Builders of small assembly and packing machines need to clamp, stop, feed or lift parts where an ordinary air cylinder is too long. They want a compact double-acting pneumatic cylinder with a magnetic piston, so that their own switches can report its position, and a female rod thread. It must fit the bolts and fittings of ISO 21287, size 32. It works indoors on filtered air, at -20 to 80 °C. Users guide heavy loads and throttle the exhaust outside the cylinder.

We are a pneumatics machine shop with CNC lathes and mills, and assemble by hand. We plan 3,000 a year, in batches. New tooling may cost 12,000 euros in all, and each cylinder 35 euros to make.

| Need | Target or limit |
|---|---|
| Stroke | 30 mm |
| Supply | 1 to 10 bar |
| Guided load, pushed at 6 bar | 34 kg, using at most 70% of theoretical thrust |
| Speed | up to 500 mm/s |
| End stops | 0.4 J: 34 kg at 150 mm/s, or 3 kg at 500 mm/s |
| Side load at the tip, rod out | 50 N |
| Envelope, rod in | 55 x 55 x 90 mm |
| Mass | 400 g |
| Mounting, either end | M6 threads on a 32.5 mm square, or M5 bolts right through with flush heads |
| Rear face | centring hole 6 H9, 4 mm deep |
| Ports | two G1/8, on one side |
| Rod end | M8 female for a stud 12 mm deep; 10 mm flats |
| Switches | slots on three sides: 5.5 mm mouth, 6.5 mm wide and deep; switches need 3 mT |

## Design

**Force from a small bore**

1. **Bore 32 mm, rod 12 mm.** The 34 kg load weighs 334 N. At 70% use it needs 477 N of thrust. At 6 bar a 32 mm bore gives 804 mm² x 0.6 MPa = 483 N, so the load uses 69%. A 25 mm bore gives 295 N and can't lift it. The mounting pattern belongs to the same size. At 10 bar the thrust is 804 N out and 691 N in.

**Fitting bore, slots and screws into 50 mm**

2. **A barrel between two caps.** A one-piece body with a blind bore saves a seam, but a hone can't run out of its closed end. An open barrel is honed right through.

3. **A 50 mm square.** Bore radius 16, wall 2.5 and slot depth 6.5 make 25 mm. The slots lie 5 mm off centre and the cap screws 7 mm the other way. A centred slot would leave no wall beside the screws' 7.5 mm counterbores. The caps carry the slots too, so switches slide in from either end.

4. **Hollow corners.** They take about 610 mm² out of the barrel's section: 610 x 46.5 x 0.0027 = 77 g. A solid barrel would bring the unit to about 427 g, over the limit. The M5 through bolts pass through the hollows. The thinnest wall under pressure is 0.8 mm, between a slot and the O-ring's rebate; at 10 bar it sees 1 x 17.8 / 0.8 = 22 MPa.

5. **Seams.** A 2 mm spigot centres each cap and a 3 mm dowel clocks it; the dowel slot's play of 0.04 mm at 21 mm radius is 0.1 degree. A 1 mm O-ring is squeezed to 0.8 mm between the cap and the barrel's rebate, so it passes no edge. Four M4 x 20 screws hold each cap, with 11 mm in the barrel.

**Stopping 0.4 J in a short body**

6. **Polyurethane bumpers.** Adjustable air cushions would stop more energy. The 90 mm limit leaves 4.7 mm more at each end, too little for a cushion sleeve, its seal and its needle. A 22 x 14 mm ring in each cap stands 1.25 mm proud.
   - Warm, at an estimated 3.2 kN/mm, with 804 N thrust and 334 N weight on top, it gives 0.97 mm: 0.5 x 3,200 x 0.97² - 1,138 x 0.97 = 400 N mm.
   - Cool, at 5.3 kN/mm, it gives 0.66 mm and a peak of 3.5 kN, or 0.9 kN per cap screw. At 2.5 N m each screw is preloaded to about 3.1 kN.

7. **Length.** Two spigots (4), two stand-offs (2.5), piston (10) and stroke (30) make a 46.5 mm barrel. With 14 mm caps the body is 74.5 mm. The rod stands 6 mm out when in, which keeps its flats outside the wiper.

**Guiding the rod over 15.5 mm**

8. **Bush and guide ring.** An 8 mm sintered bronze bush sits in the front cap and a 3 mm acetal ring on the piston. With the rod out their centres are 15.5 mm apart and the tip is 45.2 mm beyond the bush's. So 50 N at the tip puts 146 N on the ring and 196 N on the bush: 1.7 MPa on the ring's 29 mm seat and 2.0 MPa in the bush. At 500 mm/s that makes 0.8 MPa m/s on the ring and 1.0 in the bush, to be checked against their makers' limits before release. A longer bush would cost length.

9. **Rod of stainless 303.** It needs no plating. Bending at the bush is 2,260 N mm / 158 mm³ = 14 MPa, with the M6 hole deducted.

**A piston round rings that don't stretch**

10. **Two halves under one screw.** A one-piece piston would need its seal stretched from 24 to over 31 mm, and a rigid magnet couldn't enter a closed groove. Seal and magnet therefore stack on the front half, and the back closes both. An M6 countersunk screw clamps the halves to the rod. At the front stop it carries the load's 3.5 - 0.8 = 2.7 kN; 7 N m preloads it to about 5.8 kN.

11. **NdFeB magnet, 22 x 15 x 3 mm.** I estimate 6.7 mT under the slot lips, still to be tested. Ferrite, with about a third of the remanence, would give some 2.2 mT, below the 3 mT needed. The piston screw is stainless, so it takes no flux.

**Getting air past the bumper**

12. **Ports 4 mm off centre.** A centred G1/8 thread would break into a cap screw's counterbore. From each port two 3 mm drillings meet and open outside the bumper. At 500 mm/s the air in them moves at 804 x 500 / 7.07 = 57 m/s. Notches in the bumper let air reach the piston area that it encloses.

**The moving axis**

Air drives the slide only. The rod is free to spin against seal friction. There is no gearing and no brake.

**Making 3,000 a year within the tooling limit**

Die-cast caps would need a die each, and draft in the switch slots. Sawn extrusions need two dies, and one solid profile serves both caps, turned end for end.

- Barrel, 6063-T6: hollow extrusion, sawn, bored, tapped, honed, hard anodised, bore polished. The hollows run straight through.
- Caps, 6063-T6: solid extrusion, sawn, turned, drilled, tapped, anodised. Spigot and inner seats are turned in one chucking, so they run true.
- Rod, 303: turned from bar, tapped, flats milled, ground and polished.
- Piston halves, 6061-T6: turned from bar; the magnet's pocket is milled.
- Bumpers, TPU of 98 Shore A: injection moulded, with 0.1 mm draft on each side wall.

**Bought parts**

- Eight M4 x 20 cap screws, one M6 x 16 piston screw, two 3 x 10 dowels
- Rod bush, rod seal with wiper, piston seal, guide ring
- Two cap O-rings, one rod O-ring, magnet, label

The cylinder carries no cables or hoses. Valve, throttles, tube and switches are the user's.

**Assembly and service**

1. Put the small O-ring on the rod, then the piston, seal, magnet with retaining compound, and piston back. Hold the flats and tighten the screw with threadlocker. Snap on the guide ring.
2. Push the rod seal into the front cap from inside and press the bush in behind it. Fit a bumper and an O-ring to each cap.
3. Press a dowel into each end of the barrel. Grease the bore and slide the piston in; a 15 degree cone closes the seal from 32.6 to 32 mm.
4. Fit the front cap and its screws, then the rear cap and its screws. Cycle the cylinder, test for leaks and apply the label. Pack the cylinder with its instructions.

For service either cap comes off alone. The piston seal is changed by undoing the piston screw; the rod seal needs the bush pulled out.

**Check against the brief**

| Target | Verdict |
|---|---|
| Stroke 30 mm | Met between bumper contacts; 10 bar presses a warm bumper in by a further 0.25 mm |
| 1 to 10 bar | Strength met at 10 bar, with 22 MPa in the thinnest wall where 6063-T6 yields at about 170; smooth running at 1 bar to be tested |
| 34 kg pushed | Met, 69% of thrust |
| 500 mm/s | To be tested |
| Stops, 0.4 J | To be tested; calculated 0.97 of 1.25 mm when warm |
| 50 N at the tip | Not shown yet: 2.0 MPa on the bush and 1.7 on the ring, with their limits at speed still to be checked; wear to be tested |
| Envelope | Met, about 50 x 50 x 80.5 mm of 55 x 55 x 90 |
| 400 g | Met, about 350 g |
| Mounting, centring, ports, rod end, slots | Met: M6 on a 32.5 mm square at both ends, counterbored 9 x 5 mm for M5 heads of 8.5 x 5; 6 H9, 4 mm deep; two G1/8 on top; M8 threaded 14 mm deep, 10 mm flats; three sides with slots of 5.5 mm mouth, 6.5 mm wide and deep |
| 3 mT at the switch | To be tested; estimated 6.7 mT |
| -20 to 80 °C | To be tested on seals and bumpers; the stop's peak force at -20 °C, where the bumper is stiffest, must first be worked out against the screws' preloads |
| 35 euros; 12,000 euros tooling | Not costed; parts and labour at 3,000 a year, two extrusion dies and the mould must be priced before release; served by shared cap stock, bar-turned parts and a single small mould |

The trade-offs I accept, and last a hazard that I don't:

- Full load and full speed don't go together; the user's throttles must keep each stop within 0.4 J.
- Pulling 34 kg at 6 bar takes 80% of the force, so it will be slower.
- The short guide needs outside help above 50 N.
- With both ports vented, only seal friction holds the rod. A lifted load would then drop. This stays open until the instructions packed with each cylinder are written; they must tell users to fit a pilot-operated check valve at the port whose air carries it, and to prop the load and let out the trapped air before service.

design.py (build123d, millimetres) builds the pieces and their assembly, and ends with product, the parts list, where each made piece names the folder of its shop programs. Its other words: bodies: what moves as one, the first standing still; joins: how the copies of a body hold; joints: a tree, each at 0 in the pose drawn; flexible: thin and springy; stops: copies that meet at the end of a range; order: each copy with the way it comes from, and how far; show: about six seconds of the product at work; stands: false if it is held, hung or bolted down; mounted: what a wall, door or bench holds; carries: the load of its use; yearly: how many are made in a year; spec: the ratings, loads, sizes and flows of such a product; drives: what moves each axis; tools: tool points with their payload.

FILE: design.py
"""Compact double-acting pneumatic cylinder: 32 bore, 30 stroke, magnetic piston, female rod thread."""
import math

from build123d import *


# Main sizes. Sizes hold for the finished pieces, with their anodised layer.
BORE = 32.0
STROKE = 30.0
ROD_D = 12.0
SIDE = 50.0
CORNER_R = 5.0
BODY_L = 74.5
CAP_L = 14.0
BARREL_L = BODY_L - 2 * CAP_L
ROD_PROUD = 6.0  # tip beyond the front face with the rod in
ROD_TURN = 35.0
WORK_BAR = 6.0
TOP_BAR = 10.0
DRILL_POINT = 118.0
LEAD_IN = 0.3  # chamfer at the mouth of a seat and at the end of what enters it
EDGE_BREAK = 0.2  # at the seams, the counterbores and the blind threads
SEAL_LEAD_ANGLE = 20.0  # of the cones that the small seals are pushed over
SEAL_LEAD_SLOPE = math.tan(math.radians(SEAL_LEAD_ANGLE))
LIP_PRELOAD = 0.2  # each sealing lip is drawn this far into what it seals

# Sensor slots for T-slot cylinder switches, in a pinwheel on three sides
SLOT_SIDES = (0, 180, 270)
SLOT_OFFSET = 5.0
SLOT_MOUTH = 5.5
SLOT_W = 6.5
SLOT_DEPTH = 6.5
SLOT_LIP = 1.5
SLOT_R = 0.4

# Mounting pattern of ISO 21287, size 32: M6 on a 32.5 square, counterbored for M5 through bolts
MOUNT_PITCH = 32.5
MOUNT_THREAD, MOUNT_TAP_D = 6.0, 5.1  # an M5 bolt passes the thread's core
MOUNT_CBORE_D = 9.0
MOUNT_CBORE_DEPTH = 5.0
CENTRING_D, CENTRING_DEPTH = 6.0, 4.0  # H9 centring hole in the rear face

# Cap screws ISO 4762 M4 x 20, in a pinwheel
SCREW_OUT, SCREW_ACROSS = 20.0, 7.0
SCREW_D, SCREW_L = 4.0, 20.0
SCREW_HEAD_D, SCREW_HEAD_H, SCREW_KEY = 7.0, 4.0, 3.0
SCREW_CBORE_D, SCREW_CBORE_DEPTH = 7.5, 5.0  # the heads lie 1 below the face
SCREW_CLEAR_D = 4.3
SCREW_TAP_D, SCREW_THREAD_L, SCREW_DRILL_L = 3.3, 12.5, 15.0

# Dowel pin ISO 2338 3 m6 x 10 at each seam: pressed into the barrel, it clocks the cap by a short radial slot
DOWEL_D, DOWEL_L, DOWEL_PROUD, DOWEL_PRESS = 3.0, 10.0, 3.0, 0.02
DOWEL_OUT, DOWEL_ACROSS = 21.0, 1.6
DOWEL_DEPTH = DOWEL_L - DOWEL_PROUD
DOWEL_DRILL_D, DOWEL_DRILL_L = 2.8, 8.0
DOWEL_SLOT_W, DOWEL_SLOT_L, DOWEL_SLOT_DEPTH = 3.04, 3.6, 3.5

# Ports G1/8 (ISO 228) and air passages
PORT_D, PORT_PITCH, PORT_TAP_D = 9.728, 0.907, 8.8
PORT_FROM_END = 7.5
PORT_OFFSET = 4.0
PORT_CHAMFER = 0.4
PORT_THREAD_L, PORT_DRILL_L = 8.0, 9.5
PASSAGE_D = 3.0
PASSAGE_HEIGHT = 13.2  # above the axis
PASSAGE_OVERRUN = 0.8  # each drilling runs past the other's centre line

# Barrel extrusion; the bore is 32 H8, honed, hard anodised and polished to Ra 0.4 or finer
BORE_WALL, OUTER_WALL = 2.7, 2.0  # round the hollow corners
SCREW_RIB_W = 8.0
VOID_R = 1.5

# Each mouth of the barrel: a rebate for the cap's O-ring, a pilot for its spigot, and a cone that leads the piston seal in
CAP_RING_ID, CAP_CORD = 32.5, 1.0  # squeezed by a fifth between the rebate's floor and the cap, so it passes no edge
REBATE_D, REBATE_DEPTH = 35.6, 0.8  # three quarters full
PILOT_D, SPIGOT_L = 33.0, 2.0  # H8
BORE_LEAD_ANGLE = 15.0
BORE_LEAD_L = (PILOT_D - BORE) / 2 / math.tan(math.radians(BORE_LEAD_ANGLE))

# Caps
FACE_CHAMFER = 0.4
SPIGOT_D = PILOT_D - 0.06
CAP_H = CAP_L + SPIGOT_L
NOSE_D, NOSE_L = 13.6, 1.2  # opening round the wiper
ROD_SEAL_OD, ROD_SEAL_H, WIPER_L = 16.0, 4.0, 0.8
ROD_SEAL_PLAY, ROD_SEAL_LEAD_L = 0.8, 0.8  # room behind the lips, and the cone of the open seat
BUSH_OD, BUSH_L, BUSH_PRESS = 18.0, 8.0, 0.04  # ISO 2795 sintered bush in an H7 seat; it closes the seal's seat
BUSH_AT = NOSE_L + ROD_SEAL_H - WIPER_L + ROD_SEAL_PLAY
SEAT_FLOOR = BUSH_AT + BUSH_L  # of the bumper, flush with the bush
SEAT_D, SEAT_DEPTH = 22.0, CAP_H - SEAT_FLOOR
CATCH_D, CATCH_W = 23.0, 0.9  # groove for the bumper's bead
RECESS_D, RECESS_DEPTH = 25.5, 1.3  # room for the bumper to bulge
RELIEF_D, RELIEF_DEPTH = 13.0, 1.0  # room for the boring bar in the middle of the rear seat
DOWN_PASSAGE_L = SIDE / 2 - PASSAGE_HEIGHT + PASSAGE_OVERRUN
END_PASSAGE_L = CAP_H - PORT_FROM_END + PASSAGE_OVERRUN

# Bumper, polyurethane of 98 Shore A: 3.2 kN/mm when warm (60 MPa), 5.3 when cool (100 MPa). When warm, the rated energy on top of
# the thrust at 10 bar and the payload's weight presses it in by 0.97, and it takes 1.06 J before the piston meets the cap.
STOP_JOULES = 0.4
STAND_OFF = 1.25  # proud of the spigot
BUMPER_ID, BUMPER_H = 14.0, SEAT_DEPTH + STAND_OFF
BEAD, BEAD_H = 0.3, 0.7
BUMPER_DRAFT = 0.1
VENTS, VENT_W, VENT_DEPTH = 4, 2.0, 0.6

# Piston in two halves that the piston screw clamps: seal and magnet are stacked on the front one, the back carries the guide ring
PISTON_D = 31.4
PISTON_L = BARREL_L - STROKE - 2 * (SPIGOT_L + STAND_OFF)
PISTON_SEAL_ID, PISTON_SEAL_W, FOOT_PRELOAD = 24.0, 3.0, 0.1  # seated, its crowns stand at 32.6
GUIDE_ID, GUIDE_W, GUIDE_GAP, GUIDE_PLAY = 29.0, 3.0, 1.5, 0.06
SIDE_PLAY = 0.15  # of the rings in their grooves
GUIDE_LIP_D, GUIDE_LIP_L, GUIDE_RAMP = 30.0, 1.0, 0.7  # the split ring rides up the ramp and snaps in behind the lip
PISTON_RIB = 1.0  # between guide ring and seal
BACK_L = GUIDE_LIP_L + GUIDE_W + SIDE_PLAY + PISTON_RIB
BACK_FLOOR = 3.8  # under the H8 recess that centres the back on the hub
FRONT_L = PISTON_L - BACK_FLOOR
HUB_D, HUB_LEAD_L = PISTON_SEAL_ID - 0.03, 0.6
HUB_L = BACK_L - BACK_FLOOR + PISTON_SEAL_W + SIDE_PLAY
LAND_D, FLANGE_RELIEF = 27.0, 0.25  # in an overload the cap meets the face at the flange's root, never at its rim
SOCKET_DEPTH, SOCKET_LEAD_L = 4.5, 1.3
SOCKET_FLARE = SOCKET_LEAD_L * SEAL_LEAD_SLOPE
GUIDE_AT = GUIDE_LIP_L + (GUIDE_W + SIDE_PLAY) / 2
PISTON_SEAL_AT = BACK_L + (PISTON_SEAL_W + SIDE_PLAY) / 2

# Ring magnet, 1.18 T along the axis: 7.9 mT in the middle of a slot and 6.7 under its lips, where a switch needs 3
MAGNET_ID, MAGNET_OD, MAGNET_W = 15.0, 22.0, 3.0
MAGNET_PLAY = 0.1  # for the adhesive
POCKET_ID, POCKET_OD, POCKET_DEPTH = MAGNET_ID - MAGNET_PLAY, MAGNET_OD + 2 * MAGNET_PLAY, MAGNET_W + MAGNET_PLAY
MAGNET_AT = BACK_FLOOR + POCKET_DEPTH - MAGNET_W / 2

# Piston screw ISO 10642 M6 x 16, set with threadlocker; stainless A2, so that it takes no flux from the magnet
LOCK_D, LOCK_L, LOCK_HEAD_D, LOCK_KEY = 6.0, 16.0, 13.44, 4.0
LOCK_CLEAR_D, LOCK_SUNK = 6.6, 0.1
LOCK_TAP_D, LOCK_THREAD_L, LOCK_DRILL_L = 5.0, 13.0, 16.0

# Rod, 12 f8; the tip has the M8 female thread and 10 mm flats of ISO 21287
ROD_GROUND_D = ROD_D - 0.03
ROD_CHAMFER = 0.5
FLATS_AF, FLATS_L = 10.0, 3.5  # each flat runs out at 45 degrees
TIP_THREAD, TIP_TAP_D = 8.0, 6.8
TIP_THREAD_L, TIP_DRILL_L = 14.0, 17.0  # takes a stud 12 deep
ROD_LAND = 1.0  # from the inner end to the gland
ROD_RING_ID, ROD_CORD = 9.5, 1.5
GLAND_DEPTH, GLAND_W = 1.2, 1.85  # a fifth squeezed, four fifths full

# Type label, wrapped over the barrel's top
LABEL_L, LABEL_W, LABEL_T, LABEL_R = 60.0, 25.0, 0.1, 2.0
LABEL_MARGIN = 1.0  # to the front cap
LABEL_DROP = 4.0  # of its near end below the top

# Places along the axis, from the rear face, with the rod out
AXIS_Z = SIDE / 2
PISTON_X = BODY_L - CAP_H - STAND_OFF - PISTON_L
ROD_X = PISTON_X + PISTON_L - SOCKET_DEPTH
TIP_X = BODY_L + ROD_PROUD + STROKE
ROD_L = TIP_X - ROD_X
CAP_RING_AT = CAP_L + REBATE_DEPTH / 2
REAR, FRONT = 1, -1  # the caps face each other, so the front one has the section mirrored
ON_BASE = (Align.CENTER, Align.CENTER, Align.MIN)


def screw_points(hand=REAR):
    out, across = SCREW_OUT, SCREW_ACROSS
    return [(hand * x, y) for x, y in ((out, across), (-across, out), (-out, -across), (across, -out))]


def dowel_point(hand):
    """In a cap's own section. The two dowels stand on opposite sides of the barrel."""
    return DOWEL_OUT, hand * DOWEL_ACROSS


def mount_points():
    half = MOUNT_PITCH / 2
    return [(half, half), (-half, half), (-half, -half), (half, -half)]


def point_length(d):
    """Height of the cone that a twist drill leaves."""
    return d / 2 / math.tan(math.radians(DRILL_POINT / 2))


def turned(points):
    """A body of revolution about z, from its half section (radius, z)."""
    with BuildPart() as body:
        with BuildSketch(Plane.XZ):
            Polygon(*points, align=None)
        revolve(axis=Axis.Z)
    return body.part


def drilled(d, depth):
    """The room of a blind drilled hole, from z = 0 down."""
    return turned([(0, 0), (0, -depth - point_length(d)), (d / 2, -depth), (d / 2, 0)])


def tapped(thread, thread_l, drill, drill_l, mouth=EDGE_BREAK):
    """The room of a blind tapped hole with its countersink, from z = 0 down."""
    return turned([(0, 0), (0, -drill_l - point_length(drill)), (drill / 2, -drill_l), (drill / 2, -thread_l),
                   (thread / 2, -thread_l), (thread / 2, -mouth), (thread / 2 + mouth, 0)])


def counterbored(cbore, depth, hole):
    """The room of a counterbored hole through a cap, from z = 0 up."""
    return turned([(0, 0), (cbore / 2 + EDGE_BREAK, 0), (cbore / 2, EDGE_BREAK), (cbore / 2, depth),
                   (hole / 2, depth), (hole / 2, CAP_L), (0, CAP_L)])


def cap_section(hand=REAR):
    """The solid extrusion: a rounded square with three sensor slots."""
    face, step = SIDE / 2, (SLOT_W - SLOT_MOUTH) / 2
    flank = [(face + 1, SLOT_MOUTH / 2), (face - SLOT_LIP, SLOT_MOUTH / 2), (face - SLOT_LIP - step, SLOT_W / 2),
             (face - SLOT_DEPTH, SLOT_W / 2)]
    slot = [(x, y - SLOT_OFFSET) for x, y in flank] + [(x, -y - SLOT_OFFSET) for x, y in reversed(flank)]
    with BuildSketch() as section:
        Rectangle(SIDE, SIDE)
        fillet(section.vertices(), CORNER_R)
        for angle in SLOT_SIDES:
            Polygon(*slot, align=None, rotation=angle, mode=Mode.SUBTRACT)
        fillet([v for v in section.vertices() if min(abs(v.X), abs(v.Y)) < SLOT_OFFSET + SLOT_W], SLOT_R)
        if hand == FRONT:
            mirror(about=Plane.YZ, mode=Mode.REPLACE)
    return section.sketch


def barrel_section(bore=BORE):
    """The hollow extrusion: the caps' outline, the bore, and four hollow corners that the through bolts pass."""
    with BuildSketch() as voids:
        RectangleRounded(SIDE - 2 * OUTER_WALL, SIDE - 2 * OUTER_WALL, CORNER_R - OUTER_WALL)
        Circle(BORE / 2 + BORE_WALL, mode=Mode.SUBTRACT)
        for angle in range(0, 360, 90):
            high = SCREW_ACROSS + SCREW_RIB_W / 2
            low = -(SLOT_OFFSET + SLOT_W / 2 + OUTER_WALL) if angle in SLOT_SIDES else high - SCREW_RIB_W
            Polygon((0, low), (SIDE, low), (SIDE, high), (0, high), align=None, rotation=angle, mode=Mode.SUBTRACT)
        fillet([v for v in voids.vertices() if min(abs(v.X), abs(v.Y)) < MOUNT_PITCH / 2], VOID_R)
    outline = cap_section()
    with BuildSketch() as section:
        add(outline)
        Circle(bore / 2, mode=Mode.SUBTRACT)
        add(voids.sketch, mode=Mode.SUBTRACT)
    return section.sketch


def make_barrel():
    section = barrel_section()
    pilot, cone_end, reamed = PILOT_D / 2, SPIGOT_L + BORE_LEAD_L, (DOWEL_D - DOWEL_PRESS) / 2
    mouth = turned([(0, 0), (0, -cone_end), (BORE / 2, -cone_end), (pilot, -SPIGOT_L), (pilot, -REBATE_DEPTH - EDGE_BREAK),
                    (pilot + EDGE_BREAK, -REBATE_DEPTH), (REBATE_D / 2, -REBATE_DEPTH), (REBATE_D / 2, 0)])
    dowel_seat = turned([(0, 0), (0, -DOWEL_DEPTH), (reamed, -DOWEL_DEPTH), (reamed, -LEAD_IN), (reamed + LEAD_IN, 0)])
    dowel_drilling = drilled(DOWEL_DRILL_D, DOWEL_DRILL_L)
    screw_hole = tapped(SCREW_D, SCREW_THREAD_L, SCREW_TAP_D, SCREW_DRILL_L)
    with BuildPart() as barrel:
        extrude(section, BARREL_L)
        for z, flip, hand in ((0, 180, REAR), (BARREL_L, 0, FRONT)):
            with Locations(Location((0, 0, z), (flip, 0, 0))):
                add(mouth, mode=Mode.SUBTRACT)
            with Locations(*[Location((x, y, z), (flip, 0, 0)) for x, y in screw_points()]):
                add(screw_hole, mode=Mode.SUBTRACT)
            with Locations(Location((hand * DOWEL_OUT, hand * DOWEL_ACROSS, z), (flip, 0, 0))):
                add(dowel_drilling, mode=Mode.SUBTRACT)
                add(dowel_seat, mode=Mode.SUBTRACT)
    return barrel.part


def dowel_slot():
    """The room of the slot for the dowel with its lead-in, from z = 0 down."""
    with BuildPart() as slot:
        with BuildSketch():
            SlotOverall(DOWEL_SLOT_L, DOWEL_SLOT_W)
        extrude(amount=-DOWEL_SLOT_DEPTH)
        with BuildSketch():
            SlotOverall(DOWEL_SLOT_L + 2 * LEAD_IN, DOWEL_SLOT_W + 2 * LEAD_IN)
        extrude(amount=-LEAD_IN, taper=45)
    return slot.part


def cap_body(hand):
    """What both caps share. The outer face is z = 0, the spigot points to +z, the port to +y."""
    section = cap_section(hand)
    spigot = turned([(0, CAP_L), (SPIGOT_D / 2, CAP_L), (SPIGOT_D / 2, CAP_H - LEAD_IN), (SPIGOT_D / 2 - LEAD_IN, CAP_H), (0, CAP_H)])
    recess_floor = CAP_H - RECESS_DEPTH
    bumper_seat = turned([(0, SEAT_FLOOR), (CATCH_D / 2, SEAT_FLOOR), (CATCH_D / 2, SEAT_FLOOR + CATCH_W),
                          (SEAT_D / 2, SEAT_FLOOR + CATCH_W), (SEAT_D / 2, recess_floor - LEAD_IN), (SEAT_D / 2 + LEAD_IN, recess_floor),
                          (RECESS_D / 2, recess_floor), (RECESS_D / 2, CAP_H), (0, CAP_H)])
    mount_hole = counterbored(MOUNT_CBORE_D, MOUNT_CBORE_DEPTH, MOUNT_THREAD)
    screw_hole = counterbored(SCREW_CBORE_D, SCREW_CBORE_DEPTH, SCREW_CLEAR_D)
    port = tapped(PORT_D, PORT_THREAD_L, PORT_TAP_D, PORT_DRILL_L, PORT_CHAMFER)
    down_passage = drilled(PASSAGE_D, DOWN_PASSAGE_L)
    end_passage = drilled(PASSAGE_D, END_PASSAGE_L)
    slot = dowel_slot()
    with BuildPart() as cap:
        with BuildSketch():
            RectangleRounded(SIDE, SIDE, CORNER_R)
        extrude(amount=CAP_L)
        chamfer(cap.edges().group_by(Axis.Z)[0], FACE_CHAMFER)
        chamfer(cap.edges().group_by(Axis.Z)[-1], EDGE_BREAK)
        extrude(section, CAP_L, dir=(0, 0, 1), mode=Mode.INTERSECT)
        add(spigot)
        add(bumper_seat, mode=Mode.SUBTRACT)
        with Locations(*mount_points()):
            add(mount_hole, mode=Mode.SUBTRACT)
        with Locations(*screw_points(hand)):
            add(screw_hole, mode=Mode.SUBTRACT)
        with Locations(Location((hand * PORT_OFFSET, SIDE / 2, PORT_FROM_END), (-90, 0, 0))):
            add(port, mode=Mode.SUBTRACT)
            add(down_passage, mode=Mode.SUBTRACT)
        with Locations((hand * PORT_OFFSET, PASSAGE_HEIGHT, CAP_H)):
            add(end_passage, mode=Mode.SUBTRACT)
        with Locations((*dowel_point(hand), CAP_L)):
            add(slot, mode=Mode.SUBTRACT)
    return cap.part


def make_rear_cap():
    body = cap_body(REAR)  # screw and mounting holes as in the front cap
    centring = turned([(0, 0), (CENTRING_D / 2 + LEAD_IN, 0), (CENTRING_D / 2, LEAD_IN), (CENTRING_D / 2, CENTRING_DEPTH), (0, CENTRING_DEPTH)])
    with BuildPart() as cap:
        add(body)
        add(centring, mode=Mode.SUBTRACT)
        with Locations((0, 0, SEAT_FLOOR - RELIEF_DEPTH)):
            Cylinder(RELIEF_D / 2, RELIEF_DEPTH, align=ON_BASE, mode=Mode.SUBTRACT)
    return cap.part


def make_front_cap():
    """The rod's bore steps down from the inside: bush seat, open seat of the seal, and the nose that the seal bears on."""
    body = cap_body(FRONT)
    gland = ROD_SEAL_OD / 2
    rod_bore = turned([(0, 0), (NOSE_D / 2 + LEAD_IN, 0), (NOSE_D / 2, LEAD_IN), (NOSE_D / 2, NOSE_L), (gland, NOSE_L),
                       (gland, BUSH_AT - ROD_SEAL_LEAD_L), (gland + ROD_SEAL_LEAD_L * SEAL_LEAD_SLOPE, BUSH_AT), (BUSH_OD / 2, BUSH_AT),
                       (BUSH_OD / 2, SEAT_FLOOR - LEAD_IN), (BUSH_OD / 2 + LEAD_IN, SEAT_FLOOR), (0, SEAT_FLOOR)])
    with BuildPart() as cap:
        add(body)
        add(rod_bore, mode=Mode.SUBTRACT)
    return cap.part


def make_rod():
    """The piston's end is z = 0."""
    r, gland_r, flat = ROD_GROUND_D / 2, ROD_D / 2 - GLAND_DEPTH, FLATS_AF / 2
    screw_hole = tapped(LOCK_D, LOCK_THREAD_L, LOCK_TAP_D, LOCK_DRILL_L)
    tip_hole = tapped(TIP_THREAD, TIP_THREAD_L, TIP_TAP_D, TIP_DRILL_L)
    with BuildPart() as rod:
        with BuildSketch(Plane.XZ):
            Polygon((0, 0), (r - LEAD_IN, 0), (r, LEAD_IN), (r, ROD_LAND), (gland_r, ROD_LAND), (gland_r, ROD_LAND + GLAND_W),
                    (r, ROD_LAND + GLAND_W), (r, ROD_L - ROD_CHAMFER), (r - ROD_CHAMFER, ROD_L), (0, ROD_L), align=None)
        revolve(axis=Axis.Z)
        with BuildSketch(Plane.YZ):
            Polygon((flat, ROD_L), (flat, ROD_L - FLATS_L), (ROD_D, ROD_L - FLATS_L - (ROD_D - flat)), (ROD_D, ROD_L), align=None)
            mirror(about=Plane.YZ)
        extrude(amount=ROD_D, both=True, mode=Mode.SUBTRACT)
        add(screw_hole, rotation=(180, 0, 0), mode=Mode.SUBTRACT)
        with Locations((0, 0, ROD_L)):
            add(tip_hole, mode=Mode.SUBTRACT)
    return rod.part


def make_piston():
    """The front half: hub for the seal, flange, pocket for the magnet. The hub's end is z = 0; the rod's socket opens to +z."""
    r, hub, rim_top, floor = PISTON_D / 2, HUB_D / 2, FRONT_L - FLANGE_RELIEF, FRONT_L - SOCKET_DEPTH
    with BuildPart() as piston:
        with BuildSketch(Plane.XZ):
            Polygon((LOCK_CLEAR_D / 2, 0), (hub - HUB_LEAD_L * SEAL_LEAD_SLOPE, 0), (hub, HUB_LEAD_L), (hub, HUB_L), (r, HUB_L),
                    (r, rim_top - LEAD_IN), (r - LEAD_IN, rim_top), (LAND_D / 2, FRONT_L), (ROD_D / 2 + SOCKET_FLARE, FRONT_L),
                    (ROD_D / 2, FRONT_L - SOCKET_LEAD_L), (ROD_D / 2, floor), (LOCK_CLEAR_D / 2, floor), align=None)
            Polygon((POCKET_ID / 2 - LEAD_IN, 0), (POCKET_OD / 2, 0), (POCKET_OD / 2, POCKET_DEPTH), (POCKET_ID / 2, POCKET_DEPTH),
                    (POCKET_ID / 2, LEAD_IN), align=None, mode=Mode.SUBTRACT)
        revolve(axis=Axis.Z)
    return piston.part


def make_piston_back():
    """The rear half: a full seat for the guide ring; it closes the seal's groove and the magnet's pocket. The rear face is z = 0."""
    r, lip, seat, recess = PISTON_D / 2, GUIDE_LIP_D / 2, GUIDE_ID / 2, PISTON_SEAL_ID / 2
    rib_at, sink_r = BACK_L - PISTON_RIB, LOCK_HEAD_D / 2 + LOCK_SUNK
    with BuildPart() as back:
        with BuildSketch(Plane.XZ):
            Polygon((sink_r, 0), (lip - GUIDE_RAMP, 0), (lip, GUIDE_RAMP), (lip, GUIDE_LIP_L), (seat, GUIDE_LIP_L), (seat, rib_at),
                    (r, rib_at), (r, BACK_L), (recess + EDGE_BREAK, BACK_L), (recess, BACK_L - EDGE_BREAK), (recess, BACK_FLOOR),
                    (LOCK_CLEAR_D / 2, BACK_FLOOR), (LOCK_CLEAR_D / 2, sink_r - LOCK_CLEAR_D / 2), align=None)
        revolve(axis=Axis.Z)
    return back.part


def make_bumper():
    """A ring with a snap bead at its foot, and vents that let air under the resting piston."""
    r, inner = SEAT_D / 2, BUMPER_ID / 2
    with BuildPart() as bumper:
        with BuildSketch(Plane.XZ):
            Polygon((inner, 0), (r, 0), (r + BEAD, BEAD), (r + BEAD, BEAD_H), (r, BEAD_H), (r - BUMPER_DRAFT, BUMPER_H),
                    (inner + BUMPER_DRAFT, BUMPER_H), (inner, BEAD_H), align=None)
        revolve(axis=Axis.Z)
        with BuildSketch(Plane.XY.offset(BUMPER_H)):
            with PolarLocations((r + inner) / 2, VENTS, start_angle=45):
                Rectangle(r, VENT_W)
        extrude(amount=-VENT_DEPTH, mode=Mode.SUBTRACT)
    return bumper.part


def make_rod_seal():
    """Wiping lip in front, U-cup behind; z = 0 is the cap's face."""
    rod, groove, heel = ROD_D / 2, ROD_SEAL_OD / 2, NOSE_L
    tip = heel - WIPER_L
    back, fork, middle = tip + ROD_SEAL_H, heel + 1.5, (rod + groove) / 2
    with BuildPart() as seal:
        with BuildSketch(Plane.XZ):
            Polygon((rod - LIP_PRELOAD, tip), (rod + 0.4, tip), (NOSE_D / 2, heel), (groove - 0.15, heel), (groove - 0.15, fork),
                    (groove + LIP_PRELOAD, back - 0.5), (groove - 0.4, back), (middle + 0.25, fork), (middle - 0.25, fork),
                    (rod + 0.4, back), (rod - LIP_PRELOAD, back - 0.5), (rod + 0.15, fork), (rod + 0.15, heel), align=None)
        revolve(axis=Axis.Z)
    return seal.part


def make_piston_seal():
    """Two-way seal: two crowns with a grease pocket between them, on a Z-shaped spring."""
    root, bore, half = PISTON_SEAL_ID / 2, BORE / 2, PISTON_SEAL_W / 2
    foot, crown = root - FOOT_PRELOAD, bore + LIP_PRELOAD
    with BuildPart() as seal:
        with BuildSketch(Plane.XZ):
            Polygon((foot, -0.9), (root + 0.3, -half), (root + 2.0, -half), (root + 2.5, 0.3), (root + 2.7, -half), (bore - 0.4, -half),
                    (crown, -0.8), (crown, -0.4), (bore - 0.15, 0), (crown, 0.4), (crown, 0.8), (bore - 0.4, half),
                    (root + 1.6, half), (root + 1.1, -0.3), (root + 0.9, half), (root + 0.3, half), (foot, 0.9), align=None)
        revolve(axis=Axis.Z)
    return seal.part


def make_guide_ring():
    with BuildPart() as ring:
        Cylinder((BORE - GUIDE_PLAY) / 2, GUIDE_W)
        Cylinder(GUIDE_ID / 2, GUIDE_W, mode=Mode.SUBTRACT)
        with Locations((0, BORE / 2, 0)):
            Box(GUIDE_GAP, BORE / 2, 4 * GUIDE_W, rotation=(0, 45, 0), mode=Mode.SUBTRACT)
    return ring.part


def make_magnet_ring():
    with BuildPart() as ring:
        Cylinder(MAGNET_OD / 2, MAGNET_W)
        Cylinder(MAGNET_ID / 2, MAGNET_W, mode=Mode.SUBTRACT)
        chamfer(ring.edges().filter_by(GeomType.CIRCLE), EDGE_BREAK)
    return ring.part


def make_rod_bush():
    with BuildPart() as bush:
        Cylinder((BUSH_OD + BUSH_PRESS) / 2, BUSH_L, align=ON_BASE)
        Cylinder(ROD_D / 2, BUSH_L, align=ON_BASE, mode=Mode.SUBTRACT)
        chamfer(bush.edges().filter_by(GeomType.CIRCLE), LEAD_IN)
    return bush.part


def o_ring(inner, cord):  # its cord isn't squeezed
    with BuildPart() as ring:
        Torus((inner + cord) / 2, cord / 2)
    return ring.part


def make_cap_o_ring():
    """Stretched a little, it stays on the spigot while the cap is fitted."""
    return o_ring(SPIGOT_D, CAP_CORD)


def make_rod_o_ring():
    return o_ring(ROD_RING_ID, ROD_CORD)


def make_dowel_pin():
    with BuildPart() as pin:
        Cylinder(DOWEL_D / 2, DOWEL_L, align=ON_BASE)
        chamfer(pin.edges().filter_by(GeomType.CIRCLE), LEAD_IN)
    return pin.part


def make_cap_screw():
    r, head = SCREW_D / 2, SCREW_HEAD_D / 2
    with BuildPart() as screw:
        with BuildSketch(Plane.XZ):
            Polygon((0, -SCREW_L), (r - 0.45, -SCREW_L), (r, 0.45 - SCREW_L), (r, 0), (head, 0), (head, SCREW_HEAD_H - 0.4),
                    (head - 0.4, SCREW_HEAD_H), (0, SCREW_HEAD_H), align=None)
        revolve(axis=Axis.Z)
        with BuildSketch(Plane.XY.offset(SCREW_HEAD_H)):
            RegularPolygon(SCREW_KEY / 2, 6, major_radius=False)
        extrude(amount=-2.2, mode=Mode.SUBTRACT)
    return screw.part


def make_piston_screw():
    r, head = LOCK_D / 2, LOCK_HEAD_D / 2
    with BuildPart() as screw:
        with BuildSketch(Plane.XZ):
            Polygon((0, -LOCK_L), (r - 0.6, -LOCK_L), (r, 0.6 - LOCK_L), (r, r - head), (head, 0), (0, 0), align=None)
        revolve(axis=Axis.Z)
        with BuildSketch():
            RegularPolygon(LOCK_KEY / 2, 6, major_radius=False)
        extrude(amount=-2.6, mode=Mode.SUBTRACT)
    return screw.part


def make_label():
    """Film over the top and both upper corners; its far end runs a little way down the side."""
    near_end = SIDE / 2 - LABEL_DROP
    far_end = SIDE - 2 * CORNER_R - near_end - (LABEL_L - (SIDE - 2 * CORNER_R) - math.pi * CORNER_R)
    with BuildPart() as reach:
        for end, way in ((near_end, -1), (far_end, 1)):
            with BuildSketch(Plane.YZ):
                with Locations((end, 0)):
                    RectangleRounded(SIDE, LABEL_W, LABEL_R, align=(Align.MIN, Align.MIN))
            extrude(amount=way * SIDE)
    with BuildPart() as label:
        with BuildSketch():
            RectangleRounded(SIDE + 2 * LABEL_T, SIDE + 2 * LABEL_T, CORNER_R + LABEL_T)
            RectangleRounded(SIDE, SIDE, CORNER_R, mode=Mode.SUBTRACT)
        extrude(amount=LABEL_W)
        add(reach.part, mode=Mode.INTERSECT)
    return label.part


def on_axis(x, way=1):
    """A piece's place on the cylinder's axis, its z pointing to the rod's tip (1) or away from it (-1), its y up."""
    return Location(Plane((x, 0, AXIS_Z), x_dir=(0, way, 0), z_dir=(way, 0, 0)))


if __name__ == "__main__":
    rear, front = on_axis(0, REAR), on_axis(BODY_L, FRONT)
    spin = Rot(0, 0, -ROD_TURN)
    piston_place, rod_place = on_axis(PISTON_X) * spin, on_axis(ROD_X) * spin
    cap_screw, bumper, cap_o_ring, dowel_pin = make_cap_screw(), make_bumper(), make_cap_o_ring(), make_dowel_pin()
    caps = ((front, FRONT), (rear, REAR))
    screw_places = [cap * Location((x, y, SCREW_CBORE_DEPTH), (180, 0, 0)) for cap, hand in caps for x, y in screw_points(hand)]
    assembly = Compound(children=[
        on_axis(CAP_L) * make_barrel(),  # Barrel-1
        front * make_front_cap(),  # Front cap-1
        rear * make_rear_cap(),  # Rear cap-1
        *[place * cap_screw for place in screw_places],  # Cap screw
        *[cap * Pos(*dowel_point(hand), CAP_L - DOWEL_PROUD) * dowel_pin for cap, hand in caps],  # Dowel pin
        *[cap * Pos(0, 0, CAP_RING_AT) * cap_o_ring for cap in (front, rear)],  # Cap O-ring
        *[cap * Pos(0, 0, SEAT_FLOOR) * bumper for cap in (front, rear)],  # Bumper
        front * Pos(0, 0, BUSH_AT) * make_rod_bush(),  # Rod bush-1
        front * make_rod_seal(),  # Rod seal-1
        on_axis(BODY_L - CAP_L - LABEL_MARGIN - LABEL_W) * make_label(),  # Label-1
        rod_place * make_rod(),  # Rod-1
        rod_place * Pos(0, 0, ROD_LAND + GLAND_W / 2) * make_rod_o_ring(),  # Rod O-ring-1
        piston_place * Pos(0, 0, BACK_FLOOR) * make_piston(),  # Piston-1
        piston_place * make_piston_back(),  # Piston back-1
        piston_place * Location((0, 0, LOCK_SUNK), (180, 0, 0)) * make_piston_screw(),  # Piston screw-1
        piston_place * Pos(0, 0, PISTON_SEAL_AT) * make_piston_seal(),  # Piston seal-1
        piston_place * Pos(0, 0, MAGNET_AT) * make_magnet_ring(),  # Magnet ring-1
        piston_place * Pos(0, 0, GUIDE_AT) * make_guide_ring(),  # Guide ring-1
    ])

PISTON_AREA = math.pi * BORE ** 2 / 4
THRUST, TOP_THRUST = (round(PISTON_AREA * bar / 10) for bar in (WORK_BAR, TOP_BAR))  # 483 N and 804 N out; 415 N and 691 N in
MOVING_LOAD = round(0.7 * THRUST)  # N, along the rod and guided outside
PAYLOAD = round(MOVING_LOAD / 9.81)  # kg
SIDE_LOAD = 50  # N at the tip with the rod out: 1.7 MPa on the guide ring, 2.0 on the bush
TOP_SPEED = 500  # mm/s, set by the user's exhaust throttles; a stop takes it with up to 3 kg
PAYLOAD_SPEED = int(round(1000 * math.sqrt(2 * STOP_JOULES / PAYLOAD), -1))  # 150 mm/s into a stop with the full payload
FORWARD, BACKWARD = [1, 0, 0], [-1, 0, 0]

product = {
    "name": "Compact pneumatic cylinder, 32 bore, 30 stroke",
    "yearly": 3000,
    "pieces": {
        "Barrel": {"folder": "barrel", "material": "aluminium 6063-T6", "finish": "anodised aluminium"},
        "Front cap": {"folder": "front_cap", "material": "aluminium 6063-T6", "finish": "anodised aluminium"},
        "Rear cap": {"folder": "rear_cap", "material": "aluminium 6063-T6", "finish": "anodised aluminium"},
        "Rod": {"folder": "rod", "material": "stainless steel 303", "finish": "polished stainless steel"},
        "Piston": {"folder": "piston", "material": "aluminium 6061-T6", "finish": "aluminium"},
        "Piston back": {"folder": "piston_back", "material": "aluminium 6061-T6", "finish": "aluminium"},
        "Bumper": {"folder": "bumper", "material": "TPU", "finish": "#d8b85a plastic"},  # a hard grade, 98 Shore A
        "Cap screw": {"bought": f"ISO4762 M{SCREW_D:g}x{SCREW_L:g}", "finish": "zinc steel"},
        "Piston screw": {"bought": f"ISO10642 M{LOCK_D:g}x{LOCK_L:g}", "material": "stainless steel 304", "finish": "stainless steel"},
        "Dowel pin": {"bought": f"ISO2338 {DOWEL_D:g}x{DOWEL_L:g}", "material": "stainless steel 303", "finish": "stainless steel"},
        "Cap O-ring": {"bought": f"ORING {CAP_RING_ID:g}x{CAP_CORD:g}", "material": "rubber NBR", "finish": "black rubber"},
        "Rod O-ring": {"bought": f"ORING {ROD_RING_ID:g}x{ROD_CORD:g}", "material": "rubber NBR", "finish": "black rubber"},
        "Rod bush": {"bought": "plain bush ISO 2795, oiled sintered bronze, 12 x 18 x 8", "material": "sintered bronze", "finish": "bronze", "grams": 7.6},
        "Rod seal": {"bought": "pneumatic rod lip seal with wiper, polyurethane, 12 x 16 x 4", "material": "TPU", "finish": "black rubber", "grams": 0.3},
        "Piston seal": {"bought": "double-acting pneumatic piston seal, polyurethane, 32 x 24 x 3", "material": "TPU", "finish": "#2a5db0 plastic", "grams": 1.1},
        "Guide ring": {"bought": "split piston guide ring, acetal, 32 x 29 x 3", "material": "acetal (POM)", "finish": "#e8e4d8 plastic", "grams": 0.6, "flexible": True},
        "Magnet ring": {"bought": "ring magnet, NdFeB N35H, axial, nickel plated, 22 x 15 x 3", "finish": "nickel", "grams": 4.6},
        "Label": {"bought": "self-adhesive polyester label 60 x 25", "material": "PET", "finish": "#c4c0ba plastic", "grams": 0.2, "flexible": True},
    },
    "bodies": {
        "body": ["Barrel-1", "Front cap-1", "Rear cap-1"],
        "piston rod": ["Rod-1", "Rod O-ring-1", "Piston-1", "Piston back-1", "Piston screw-1", "Piston seal-1", "Magnet ring-1", "Guide ring-1"],
    },
    "joins": [
        ["Rod bush-1", "Front cap-1", "press"],
        ["Dowel pin-1", "Barrel-1", "press"],
        ["Dowel pin-2", "Barrel-1", "press"],
        ["Bumper-1", "Front cap-1", "snap"],
        ["Bumper-2", "Rear cap-1", "snap"],
        ["Piston screw-1", "Rod-1", "glue"],  # threadlocker
        ["Magnet ring-1", "Piston-1", "glue"],  # retaining compound, so that it doesn't knock at the stops
        ["Label-1", "Barrel-1", "glue"],  # its own adhesive
    ],
    # The air drives the slide; the round rod is free to spin all round, against the friction of its seals.
    "joints": [{"name": "rod", "type": "turn-slide", "on": "body", "moves": "piston rod", "at": [BODY_L, 0, AXIS_Z], "axis": FORWARD,
                "range": {"slide": [-STROKE, 0]}}],
    "stops": [
        {"joint": "rod.slide", "at": 0, "between": ["Piston-1", "Bumper-1"]},
        {"joint": "rod.slide", "at": -STROKE, "between": ["Piston back-1", "Bumper-2"]},
    ],
    # Supply: compressed air, 1 to 10 bar, from an outside 5/2 valve. The rear port drives the rod out, the front port drives it in.
    # The cylinder has no electrics of its own; the magnet works the user's switches in the slots.
    # rated and peak are the push at 6 and 10 bar; the pull is a seventh less
    "drives": [{"joint": "rod.slide", "by": ["Barrel-1", "Piston-1"], "rated": THRUST, "peak": TOP_THRUST, "speed": TOP_SPEED, "brake": False}],
    "tools": [{"on": "Rod-1", "at": [TIP_X, 0, AXIS_Z], "payload_kg": PAYLOAD, "speed_with_payload": PAYLOAD_SPEED}],
    "carries": [{"on": ["Rod-1"], "newtons": MOVING_LOAD, "way": BACKWARD}],
    "stands": False,  # at work it is bolted to a machine by one end face
    "mounted": ["Rear cap-1"],
    "order": [
        {"group": "piston rod", "steps": [
            {"put": ["Rod-1"]},
            {"put": ["Rod O-ring-1"], "from": BACKWARD, "travel": 10},
            {"put": ["Piston-1"], "from": BACKWARD, "travel": 15},
            {"put": ["Piston seal-1"], "from": BACKWARD, "travel": 10},
            {"put": ["Magnet ring-1"], "from": BACKWARD, "travel": 10},
            {"put": ["Piston back-1"], "from": BACKWARD, "travel": 10},
            {"put": ["Piston screw-1"], "from": BACKWARD, "travel": 25},
            {"put": ["Guide ring-1"], "from": BACKWARD, "travel": 10}]},
        {"group": "front end", "steps": [
            {"put": ["Front cap-1"]},
            {"put": ["Rod seal-1"], "from": BACKWARD, "travel": 20},
            {"put": ["Rod bush-1"], "from": BACKWARD, "travel": 20},
            {"put": ["Bumper-1"], "from": BACKWARD, "travel": 10},
            {"put": ["Cap O-ring-1"], "from": BACKWARD, "travel": 10}]},
        {"group": "rear end", "steps": [
            {"put": ["Rear cap-1"]},
            {"put": ["Bumper-2"], "from": FORWARD, "travel": 10},
            {"put": ["Cap O-ring-2"], "from": FORWARD, "travel": 10}]},
        {"put": ["Barrel-1"]},
        {"put": ["Dowel pin-1"], "from": FORWARD, "travel": 12},
        {"put": ["Dowel pin-2"], "from": BACKWARD, "travel": 12},
        {"put": ["@piston rod"], "from": FORWARD, "travel": 25},
        {"put": ["@front end"], "from": FORWARD, "travel": 60},
        {"put": [f"Cap screw-{n}" for n in (1, 2, 3, 4)], "from": FORWARD, "travel": 30},
        {"put": ["@rear end"], "from": BACKWARD, "travel": 15},
        {"put": [f"Cap screw-{n}" for n in (5, 6, 7, 8)], "from": BACKWARD, "travel": 30},
        {"put": ["Label-1"], "from": [0, 0, 1], "travel": 20},
    ],
    "show": [
        {"move": {"rod.slide": -STROKE}, "seconds": 1.5},
        {"move": {"rod.slide": 0}, "seconds": 1.5},
        {"move": {"rod.slide": -STROKE}, "seconds": 0.7},
        {"move": {"rod.slide": 0}, "seconds": 0.7},
        {"move": {"rod.slide": -STROKE}, "seconds": 0.7},
        {"move": {"rod.slide": 0}, "seconds": 0.7},
    ],
    "spec": {
        "size": [TIP_X, SIDE, SIDE],
        "grams": 350,
        "stop_joules": STOP_JOULES,
        "mates": [["Front cap-1", "G1/8"], ["Rear cap-1", "G1/8"], ["Rod-1", "M8"],
                  ["Front cap-1", f"holes {MOUNT_PITCH:g}"], ["Rear cap-1", f"holes {MOUNT_PITCH:g}"]],
        "loads": [{"in": "Barrel-1", "bar": TOP_BAR}, {"joint": "rod.slide", "newtons": TOP_THRUST},
                  {"on": "Rod-1", "newtons": SIDE_LOAD, "way": [0, 0, -1], "at": [TIP_X, 0, AXIS_Z]}],
        "flows": [
            {"of": "air", "bar": TOP_BAR, "bore": 2.5, "in": [PORT_FROM_END, PORT_OFFSET, SIDE - 2], "out": [CAP_H + STROKE / 2, 0, AXIS_Z]},
            {"of": "air", "bar": TOP_BAR, "bore": 2.5, "in": [BODY_L - PORT_FROM_END, PORT_OFFSET, SIDE - 2],
             "out": [BODY_L - CAP_H, PORT_OFFSET, AXIS_Z + PASSAGE_HEIGHT], "open": {"rod.slide": -STROKE}},
        ],
    },
}
